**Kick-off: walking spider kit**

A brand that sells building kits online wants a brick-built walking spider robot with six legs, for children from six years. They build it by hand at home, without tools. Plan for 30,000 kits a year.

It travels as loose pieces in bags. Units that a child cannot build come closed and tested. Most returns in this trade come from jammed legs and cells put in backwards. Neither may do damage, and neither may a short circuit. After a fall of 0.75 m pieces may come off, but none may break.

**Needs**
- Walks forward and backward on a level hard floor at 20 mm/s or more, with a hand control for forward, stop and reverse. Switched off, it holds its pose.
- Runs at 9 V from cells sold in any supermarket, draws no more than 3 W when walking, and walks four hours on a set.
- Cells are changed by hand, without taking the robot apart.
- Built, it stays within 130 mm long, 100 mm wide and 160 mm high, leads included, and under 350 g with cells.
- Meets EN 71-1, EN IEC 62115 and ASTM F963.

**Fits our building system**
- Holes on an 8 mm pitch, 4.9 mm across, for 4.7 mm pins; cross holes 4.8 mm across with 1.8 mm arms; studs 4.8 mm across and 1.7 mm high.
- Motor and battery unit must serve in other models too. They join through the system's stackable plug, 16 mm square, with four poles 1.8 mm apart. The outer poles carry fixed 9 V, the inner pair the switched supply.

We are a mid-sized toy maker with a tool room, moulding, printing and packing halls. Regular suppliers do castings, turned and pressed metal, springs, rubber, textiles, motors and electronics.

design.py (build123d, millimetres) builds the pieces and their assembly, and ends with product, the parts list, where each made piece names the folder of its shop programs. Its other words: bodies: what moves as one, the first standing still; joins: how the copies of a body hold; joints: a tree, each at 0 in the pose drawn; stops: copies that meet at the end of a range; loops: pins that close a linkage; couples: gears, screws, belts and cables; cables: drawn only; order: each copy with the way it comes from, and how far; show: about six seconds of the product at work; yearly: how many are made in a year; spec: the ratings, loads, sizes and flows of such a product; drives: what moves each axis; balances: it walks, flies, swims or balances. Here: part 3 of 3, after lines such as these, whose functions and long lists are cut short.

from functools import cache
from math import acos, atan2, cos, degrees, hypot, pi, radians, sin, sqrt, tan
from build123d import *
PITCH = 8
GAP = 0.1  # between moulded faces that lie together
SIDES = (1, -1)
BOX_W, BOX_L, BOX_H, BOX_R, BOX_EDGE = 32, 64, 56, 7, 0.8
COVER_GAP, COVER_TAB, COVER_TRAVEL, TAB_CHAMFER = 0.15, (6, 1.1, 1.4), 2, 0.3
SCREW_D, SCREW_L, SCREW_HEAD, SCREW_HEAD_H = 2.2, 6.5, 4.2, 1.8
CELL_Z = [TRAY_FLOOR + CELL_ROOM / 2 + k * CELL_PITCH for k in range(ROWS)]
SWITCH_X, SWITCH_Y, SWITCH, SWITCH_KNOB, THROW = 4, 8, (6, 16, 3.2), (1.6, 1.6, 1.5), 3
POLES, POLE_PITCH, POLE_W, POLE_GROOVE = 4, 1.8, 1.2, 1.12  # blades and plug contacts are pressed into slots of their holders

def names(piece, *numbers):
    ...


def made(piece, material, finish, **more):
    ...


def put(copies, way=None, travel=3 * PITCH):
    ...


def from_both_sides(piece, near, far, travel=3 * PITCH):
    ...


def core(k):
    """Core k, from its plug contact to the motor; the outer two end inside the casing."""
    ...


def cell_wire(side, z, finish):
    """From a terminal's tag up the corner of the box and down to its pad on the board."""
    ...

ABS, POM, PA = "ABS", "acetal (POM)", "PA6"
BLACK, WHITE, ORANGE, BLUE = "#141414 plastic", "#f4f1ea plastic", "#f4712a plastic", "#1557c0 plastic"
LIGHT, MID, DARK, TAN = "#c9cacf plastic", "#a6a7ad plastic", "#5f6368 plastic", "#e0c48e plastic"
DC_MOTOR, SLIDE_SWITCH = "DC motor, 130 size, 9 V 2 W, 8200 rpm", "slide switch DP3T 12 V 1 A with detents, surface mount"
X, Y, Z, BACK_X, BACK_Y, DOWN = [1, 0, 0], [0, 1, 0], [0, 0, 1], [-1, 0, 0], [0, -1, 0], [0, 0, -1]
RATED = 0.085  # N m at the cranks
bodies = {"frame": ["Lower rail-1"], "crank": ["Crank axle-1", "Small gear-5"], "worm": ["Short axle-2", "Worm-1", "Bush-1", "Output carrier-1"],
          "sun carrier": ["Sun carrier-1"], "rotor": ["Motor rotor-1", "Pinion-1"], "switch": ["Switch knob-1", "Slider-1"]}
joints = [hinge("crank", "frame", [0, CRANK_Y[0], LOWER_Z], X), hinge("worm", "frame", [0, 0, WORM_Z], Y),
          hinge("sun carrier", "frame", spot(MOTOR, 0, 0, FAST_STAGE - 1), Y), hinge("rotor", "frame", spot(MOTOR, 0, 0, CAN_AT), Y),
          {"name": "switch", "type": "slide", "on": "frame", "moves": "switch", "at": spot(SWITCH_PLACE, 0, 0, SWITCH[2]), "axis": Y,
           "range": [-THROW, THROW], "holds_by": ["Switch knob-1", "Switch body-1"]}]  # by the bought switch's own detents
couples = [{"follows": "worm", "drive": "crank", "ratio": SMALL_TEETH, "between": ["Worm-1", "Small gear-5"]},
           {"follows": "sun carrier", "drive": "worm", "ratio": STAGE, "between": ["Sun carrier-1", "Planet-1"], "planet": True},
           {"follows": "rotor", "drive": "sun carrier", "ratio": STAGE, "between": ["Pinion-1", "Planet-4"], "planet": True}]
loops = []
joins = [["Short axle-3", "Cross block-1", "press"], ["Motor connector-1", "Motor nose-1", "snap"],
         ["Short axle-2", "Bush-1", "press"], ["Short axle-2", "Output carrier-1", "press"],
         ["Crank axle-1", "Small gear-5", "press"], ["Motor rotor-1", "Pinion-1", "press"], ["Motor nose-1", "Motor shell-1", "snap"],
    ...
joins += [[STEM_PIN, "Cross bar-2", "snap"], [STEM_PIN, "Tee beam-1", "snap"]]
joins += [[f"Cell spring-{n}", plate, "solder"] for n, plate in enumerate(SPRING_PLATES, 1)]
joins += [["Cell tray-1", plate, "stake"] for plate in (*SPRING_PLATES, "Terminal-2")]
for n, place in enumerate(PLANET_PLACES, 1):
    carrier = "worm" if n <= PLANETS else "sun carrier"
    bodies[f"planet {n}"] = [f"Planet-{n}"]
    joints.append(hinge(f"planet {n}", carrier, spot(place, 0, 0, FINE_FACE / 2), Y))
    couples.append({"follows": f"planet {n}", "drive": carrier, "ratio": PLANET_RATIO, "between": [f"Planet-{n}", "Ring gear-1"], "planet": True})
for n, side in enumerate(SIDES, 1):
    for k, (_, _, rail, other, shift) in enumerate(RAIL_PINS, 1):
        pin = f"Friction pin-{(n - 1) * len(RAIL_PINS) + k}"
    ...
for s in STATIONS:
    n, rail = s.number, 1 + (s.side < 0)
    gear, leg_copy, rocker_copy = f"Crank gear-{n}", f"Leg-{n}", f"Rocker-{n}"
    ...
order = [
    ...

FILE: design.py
    *from_both_sides("Corner beam", [3], [4]), *from_both_sides("Long pin", [1], [2]), *from_both_sides("Friction pin", range(1, 8), range(8, 15)),
    *from_both_sides("Lower rail", [1], [2]), *from_both_sides("Upper rail", [1], [2]), *from_both_sides("Axle pin", [1, 2, 5, 6], [3, 4, 7, 8]),
    *from_both_sides("Crank gear", [1, 2, 3], [4, 5, 6]), *from_both_sides("Small gear", [1, 2], [3, 4]),
    *from_both_sides("Smooth pin", [1, 2, 3, 13, 14, 15], [4, 5, 6, 16, 17, 18]), *from_both_sides("Rocker", [1, 2, 3], [4, 5, 6]),
    *from_both_sides("Smooth pin", [7, 8, 9], [10, 11, 12]), *from_both_sides("Leg", [1, 2, 3], [4, 5, 6]),
    put(names("Half pin", 1, 2), BACK_Y), put(["Eye-1"], BACK_Y), put(["Eye-2"], BACK_Y), put(["@plug"], Z),
    *[{"put": [f"Cover-{n}"], "path": [[0, 0, -COVER_TRAVEL - GAP], [side * (PITCH + 1), 0, 0], [0, 0, BOX_H]]} for n, side in enumerate(SIDES, 1)],
]

product = {
    "name": "Brick-built walking spider robot",
    "yearly": 30000,
    "pieces": {
        **made("Leg", ABS, BLACK), **made("Rocker", ABS, ORANGE), **made("Upper rail", ABS, WHITE), **made("Lower rail", ABS, WHITE),
        **made("Corner beam", ABS, WHITE), **made("Nose beam", ABS, ORANGE), **made("Strut", ABS, BLACK), **made("Tee beam", ABS, BLACK),
        **made("Cross block", POM, WHITE), **made("Cross bar", POM, BLUE), **made("Motor connector", POM, LIGHT), **made("Bush", POM, LIGHT),
        **made("Smooth pin", POM, LIGHT), **made("Friction pin", POM, BLACK), **made("Long pin", POM, BLUE), **made("Half pin", POM, BLUE),
        **made("Axle pin", POM, TAN), **made("Friction axle pin", POM, BLACK), **made("Eye", ABS, WHITE),
        **made("Short axle", POM, LIGHT), **made("Motor block", POM, BLACK, folder="cross_block"), **made("Crank axle", POM, MID),
        **made("Crank gear", PA, DARK), **made("Small gear", POM, LIGHT), **made("Worm", PA, MID),
        **made("Motor nose", ABS, DARK), **made("Motor shell", ABS, LIGHT), **made("Ring gear", POM, ORANGE),
        **made("Output carrier", POM, ORANGE), **made("Sun carrier", POM, WHITE), **made("Planet", PA, WHITE), **made("Pinion", "brass C360", "brass"),
        **made("Box shell", ABS, LIGHT), **made("Cell tray", ABS, LIGHT, set=True), **made("Cover", ABS, MID), **made("Slider", ABS, ORANGE),
        **made("Bridge", "steel DC01", "nickel"), **made("Slanted bridge", "steel DC01", "nickel"), **made("Terminal", "steel DC01", "nickel"),
        **made("Cell spring", "spring steel", "nickel", flexible=True), **made("Switch board", "FR4", "green plastic"),
        **made("Socket blade", "brass C260", "tin"), **made("Socket header", PA, BLACK),
        **made("Plug cap", ABS, DARK), **made("Plug base", PA, DARK), **made("Plug contact", "phosphor bronze", "tin", flexible=True),
        "Motor can": {"bought": DC_MOTOR, "finish": "zinc steel", "material": "steel", "grams": 17},
        "Motor rotor": {"bought": DC_MOTOR, "finish": "steel", "material": "steel", "grams": 0.8},
        "Protector": {"bought": "PTC thermal protector 15 V, holds 0.35 A, trips at 0.7 A, strap type", "finish": "yellow plastic", "grams": 0.2},
        "Switch body": {"bought": SLIDE_SWITCH, "finish": "steel", "grams": 0.8},
        "Switch knob": {"bought": SLIDE_SWITCH, "finish": "black plastic", "grams": 0.01},
        "Cell": {"bought": "CELL AA", "grams": 23},
        "Screw": {"bought": f"TAPPING {SCREW_D}x{SCREW_L}"},
    },
    "bodies": bodies,
    "joins": joins,
    "joints": joints,
    "loops": loops,
    "couples": couples,
    "stops": [{"joint": "switch", "at": side * THROW, "between": ["Slider-1", "Box shell-1"]} for side in SIDES],
    # The motor's socket gives 0.035 N m at 275 rpm and 0.11 N m at stall; the 8 : 1 worm, greased like its thrust faces, passes 30 %.
    # Walking takes 0.017 N m and friction. The worm locks itself, so there is no brake.
    "drives": [{"joint": "crank", "by": ["Motor can-1", "Motor rotor-1"], "rated": RATED, "peak": 0.27, "speed": 206, "brake": False}],
    "balances": True,
    # One rail: six AA cells, 9 V, with a resettable 0.75 A fuse on the switch board against short circuits.
    # Terminals -> red and black wire -> fuse -> slide switch (forward, off, reverse; off is the stop) -> inner socket blades
    # -> plug -> inner cores of the flat lead -> protector -> motor (0.3 A at most walking; 0.85 A stalled, which trips the protector).
    # The outer blades and cores carry the fixed 9 V for other units of the system and end unused in the motor casing. No brake, encoder or sensor.
    "cables": [*[core(k) for k in range(POLES)], cell_wire(1, CELL_Z[0], "black plastic"), cell_wire(-1, CELL_Z[-1], "red plastic")],
    "order": order,
    "show": [{"move": {"switch": THROW}, "seconds": 0.4}, {"move": {"crank": 720}, "seconds": 3.5, "steady": True},
             {"move": {"switch": -THROW}, "seconds": 0.4}, {"move": {"crank": 360}, "seconds": 1.75, "steady": True}, {"move": {"switch": 0}, "seconds": 0.3}],
    "spec": {"size": [110, 90, 145], "grams": 300, "volts": 9, "watts": 3,
             "loads": [{"joint": "crank", "newton_metres": RATED}]},
}
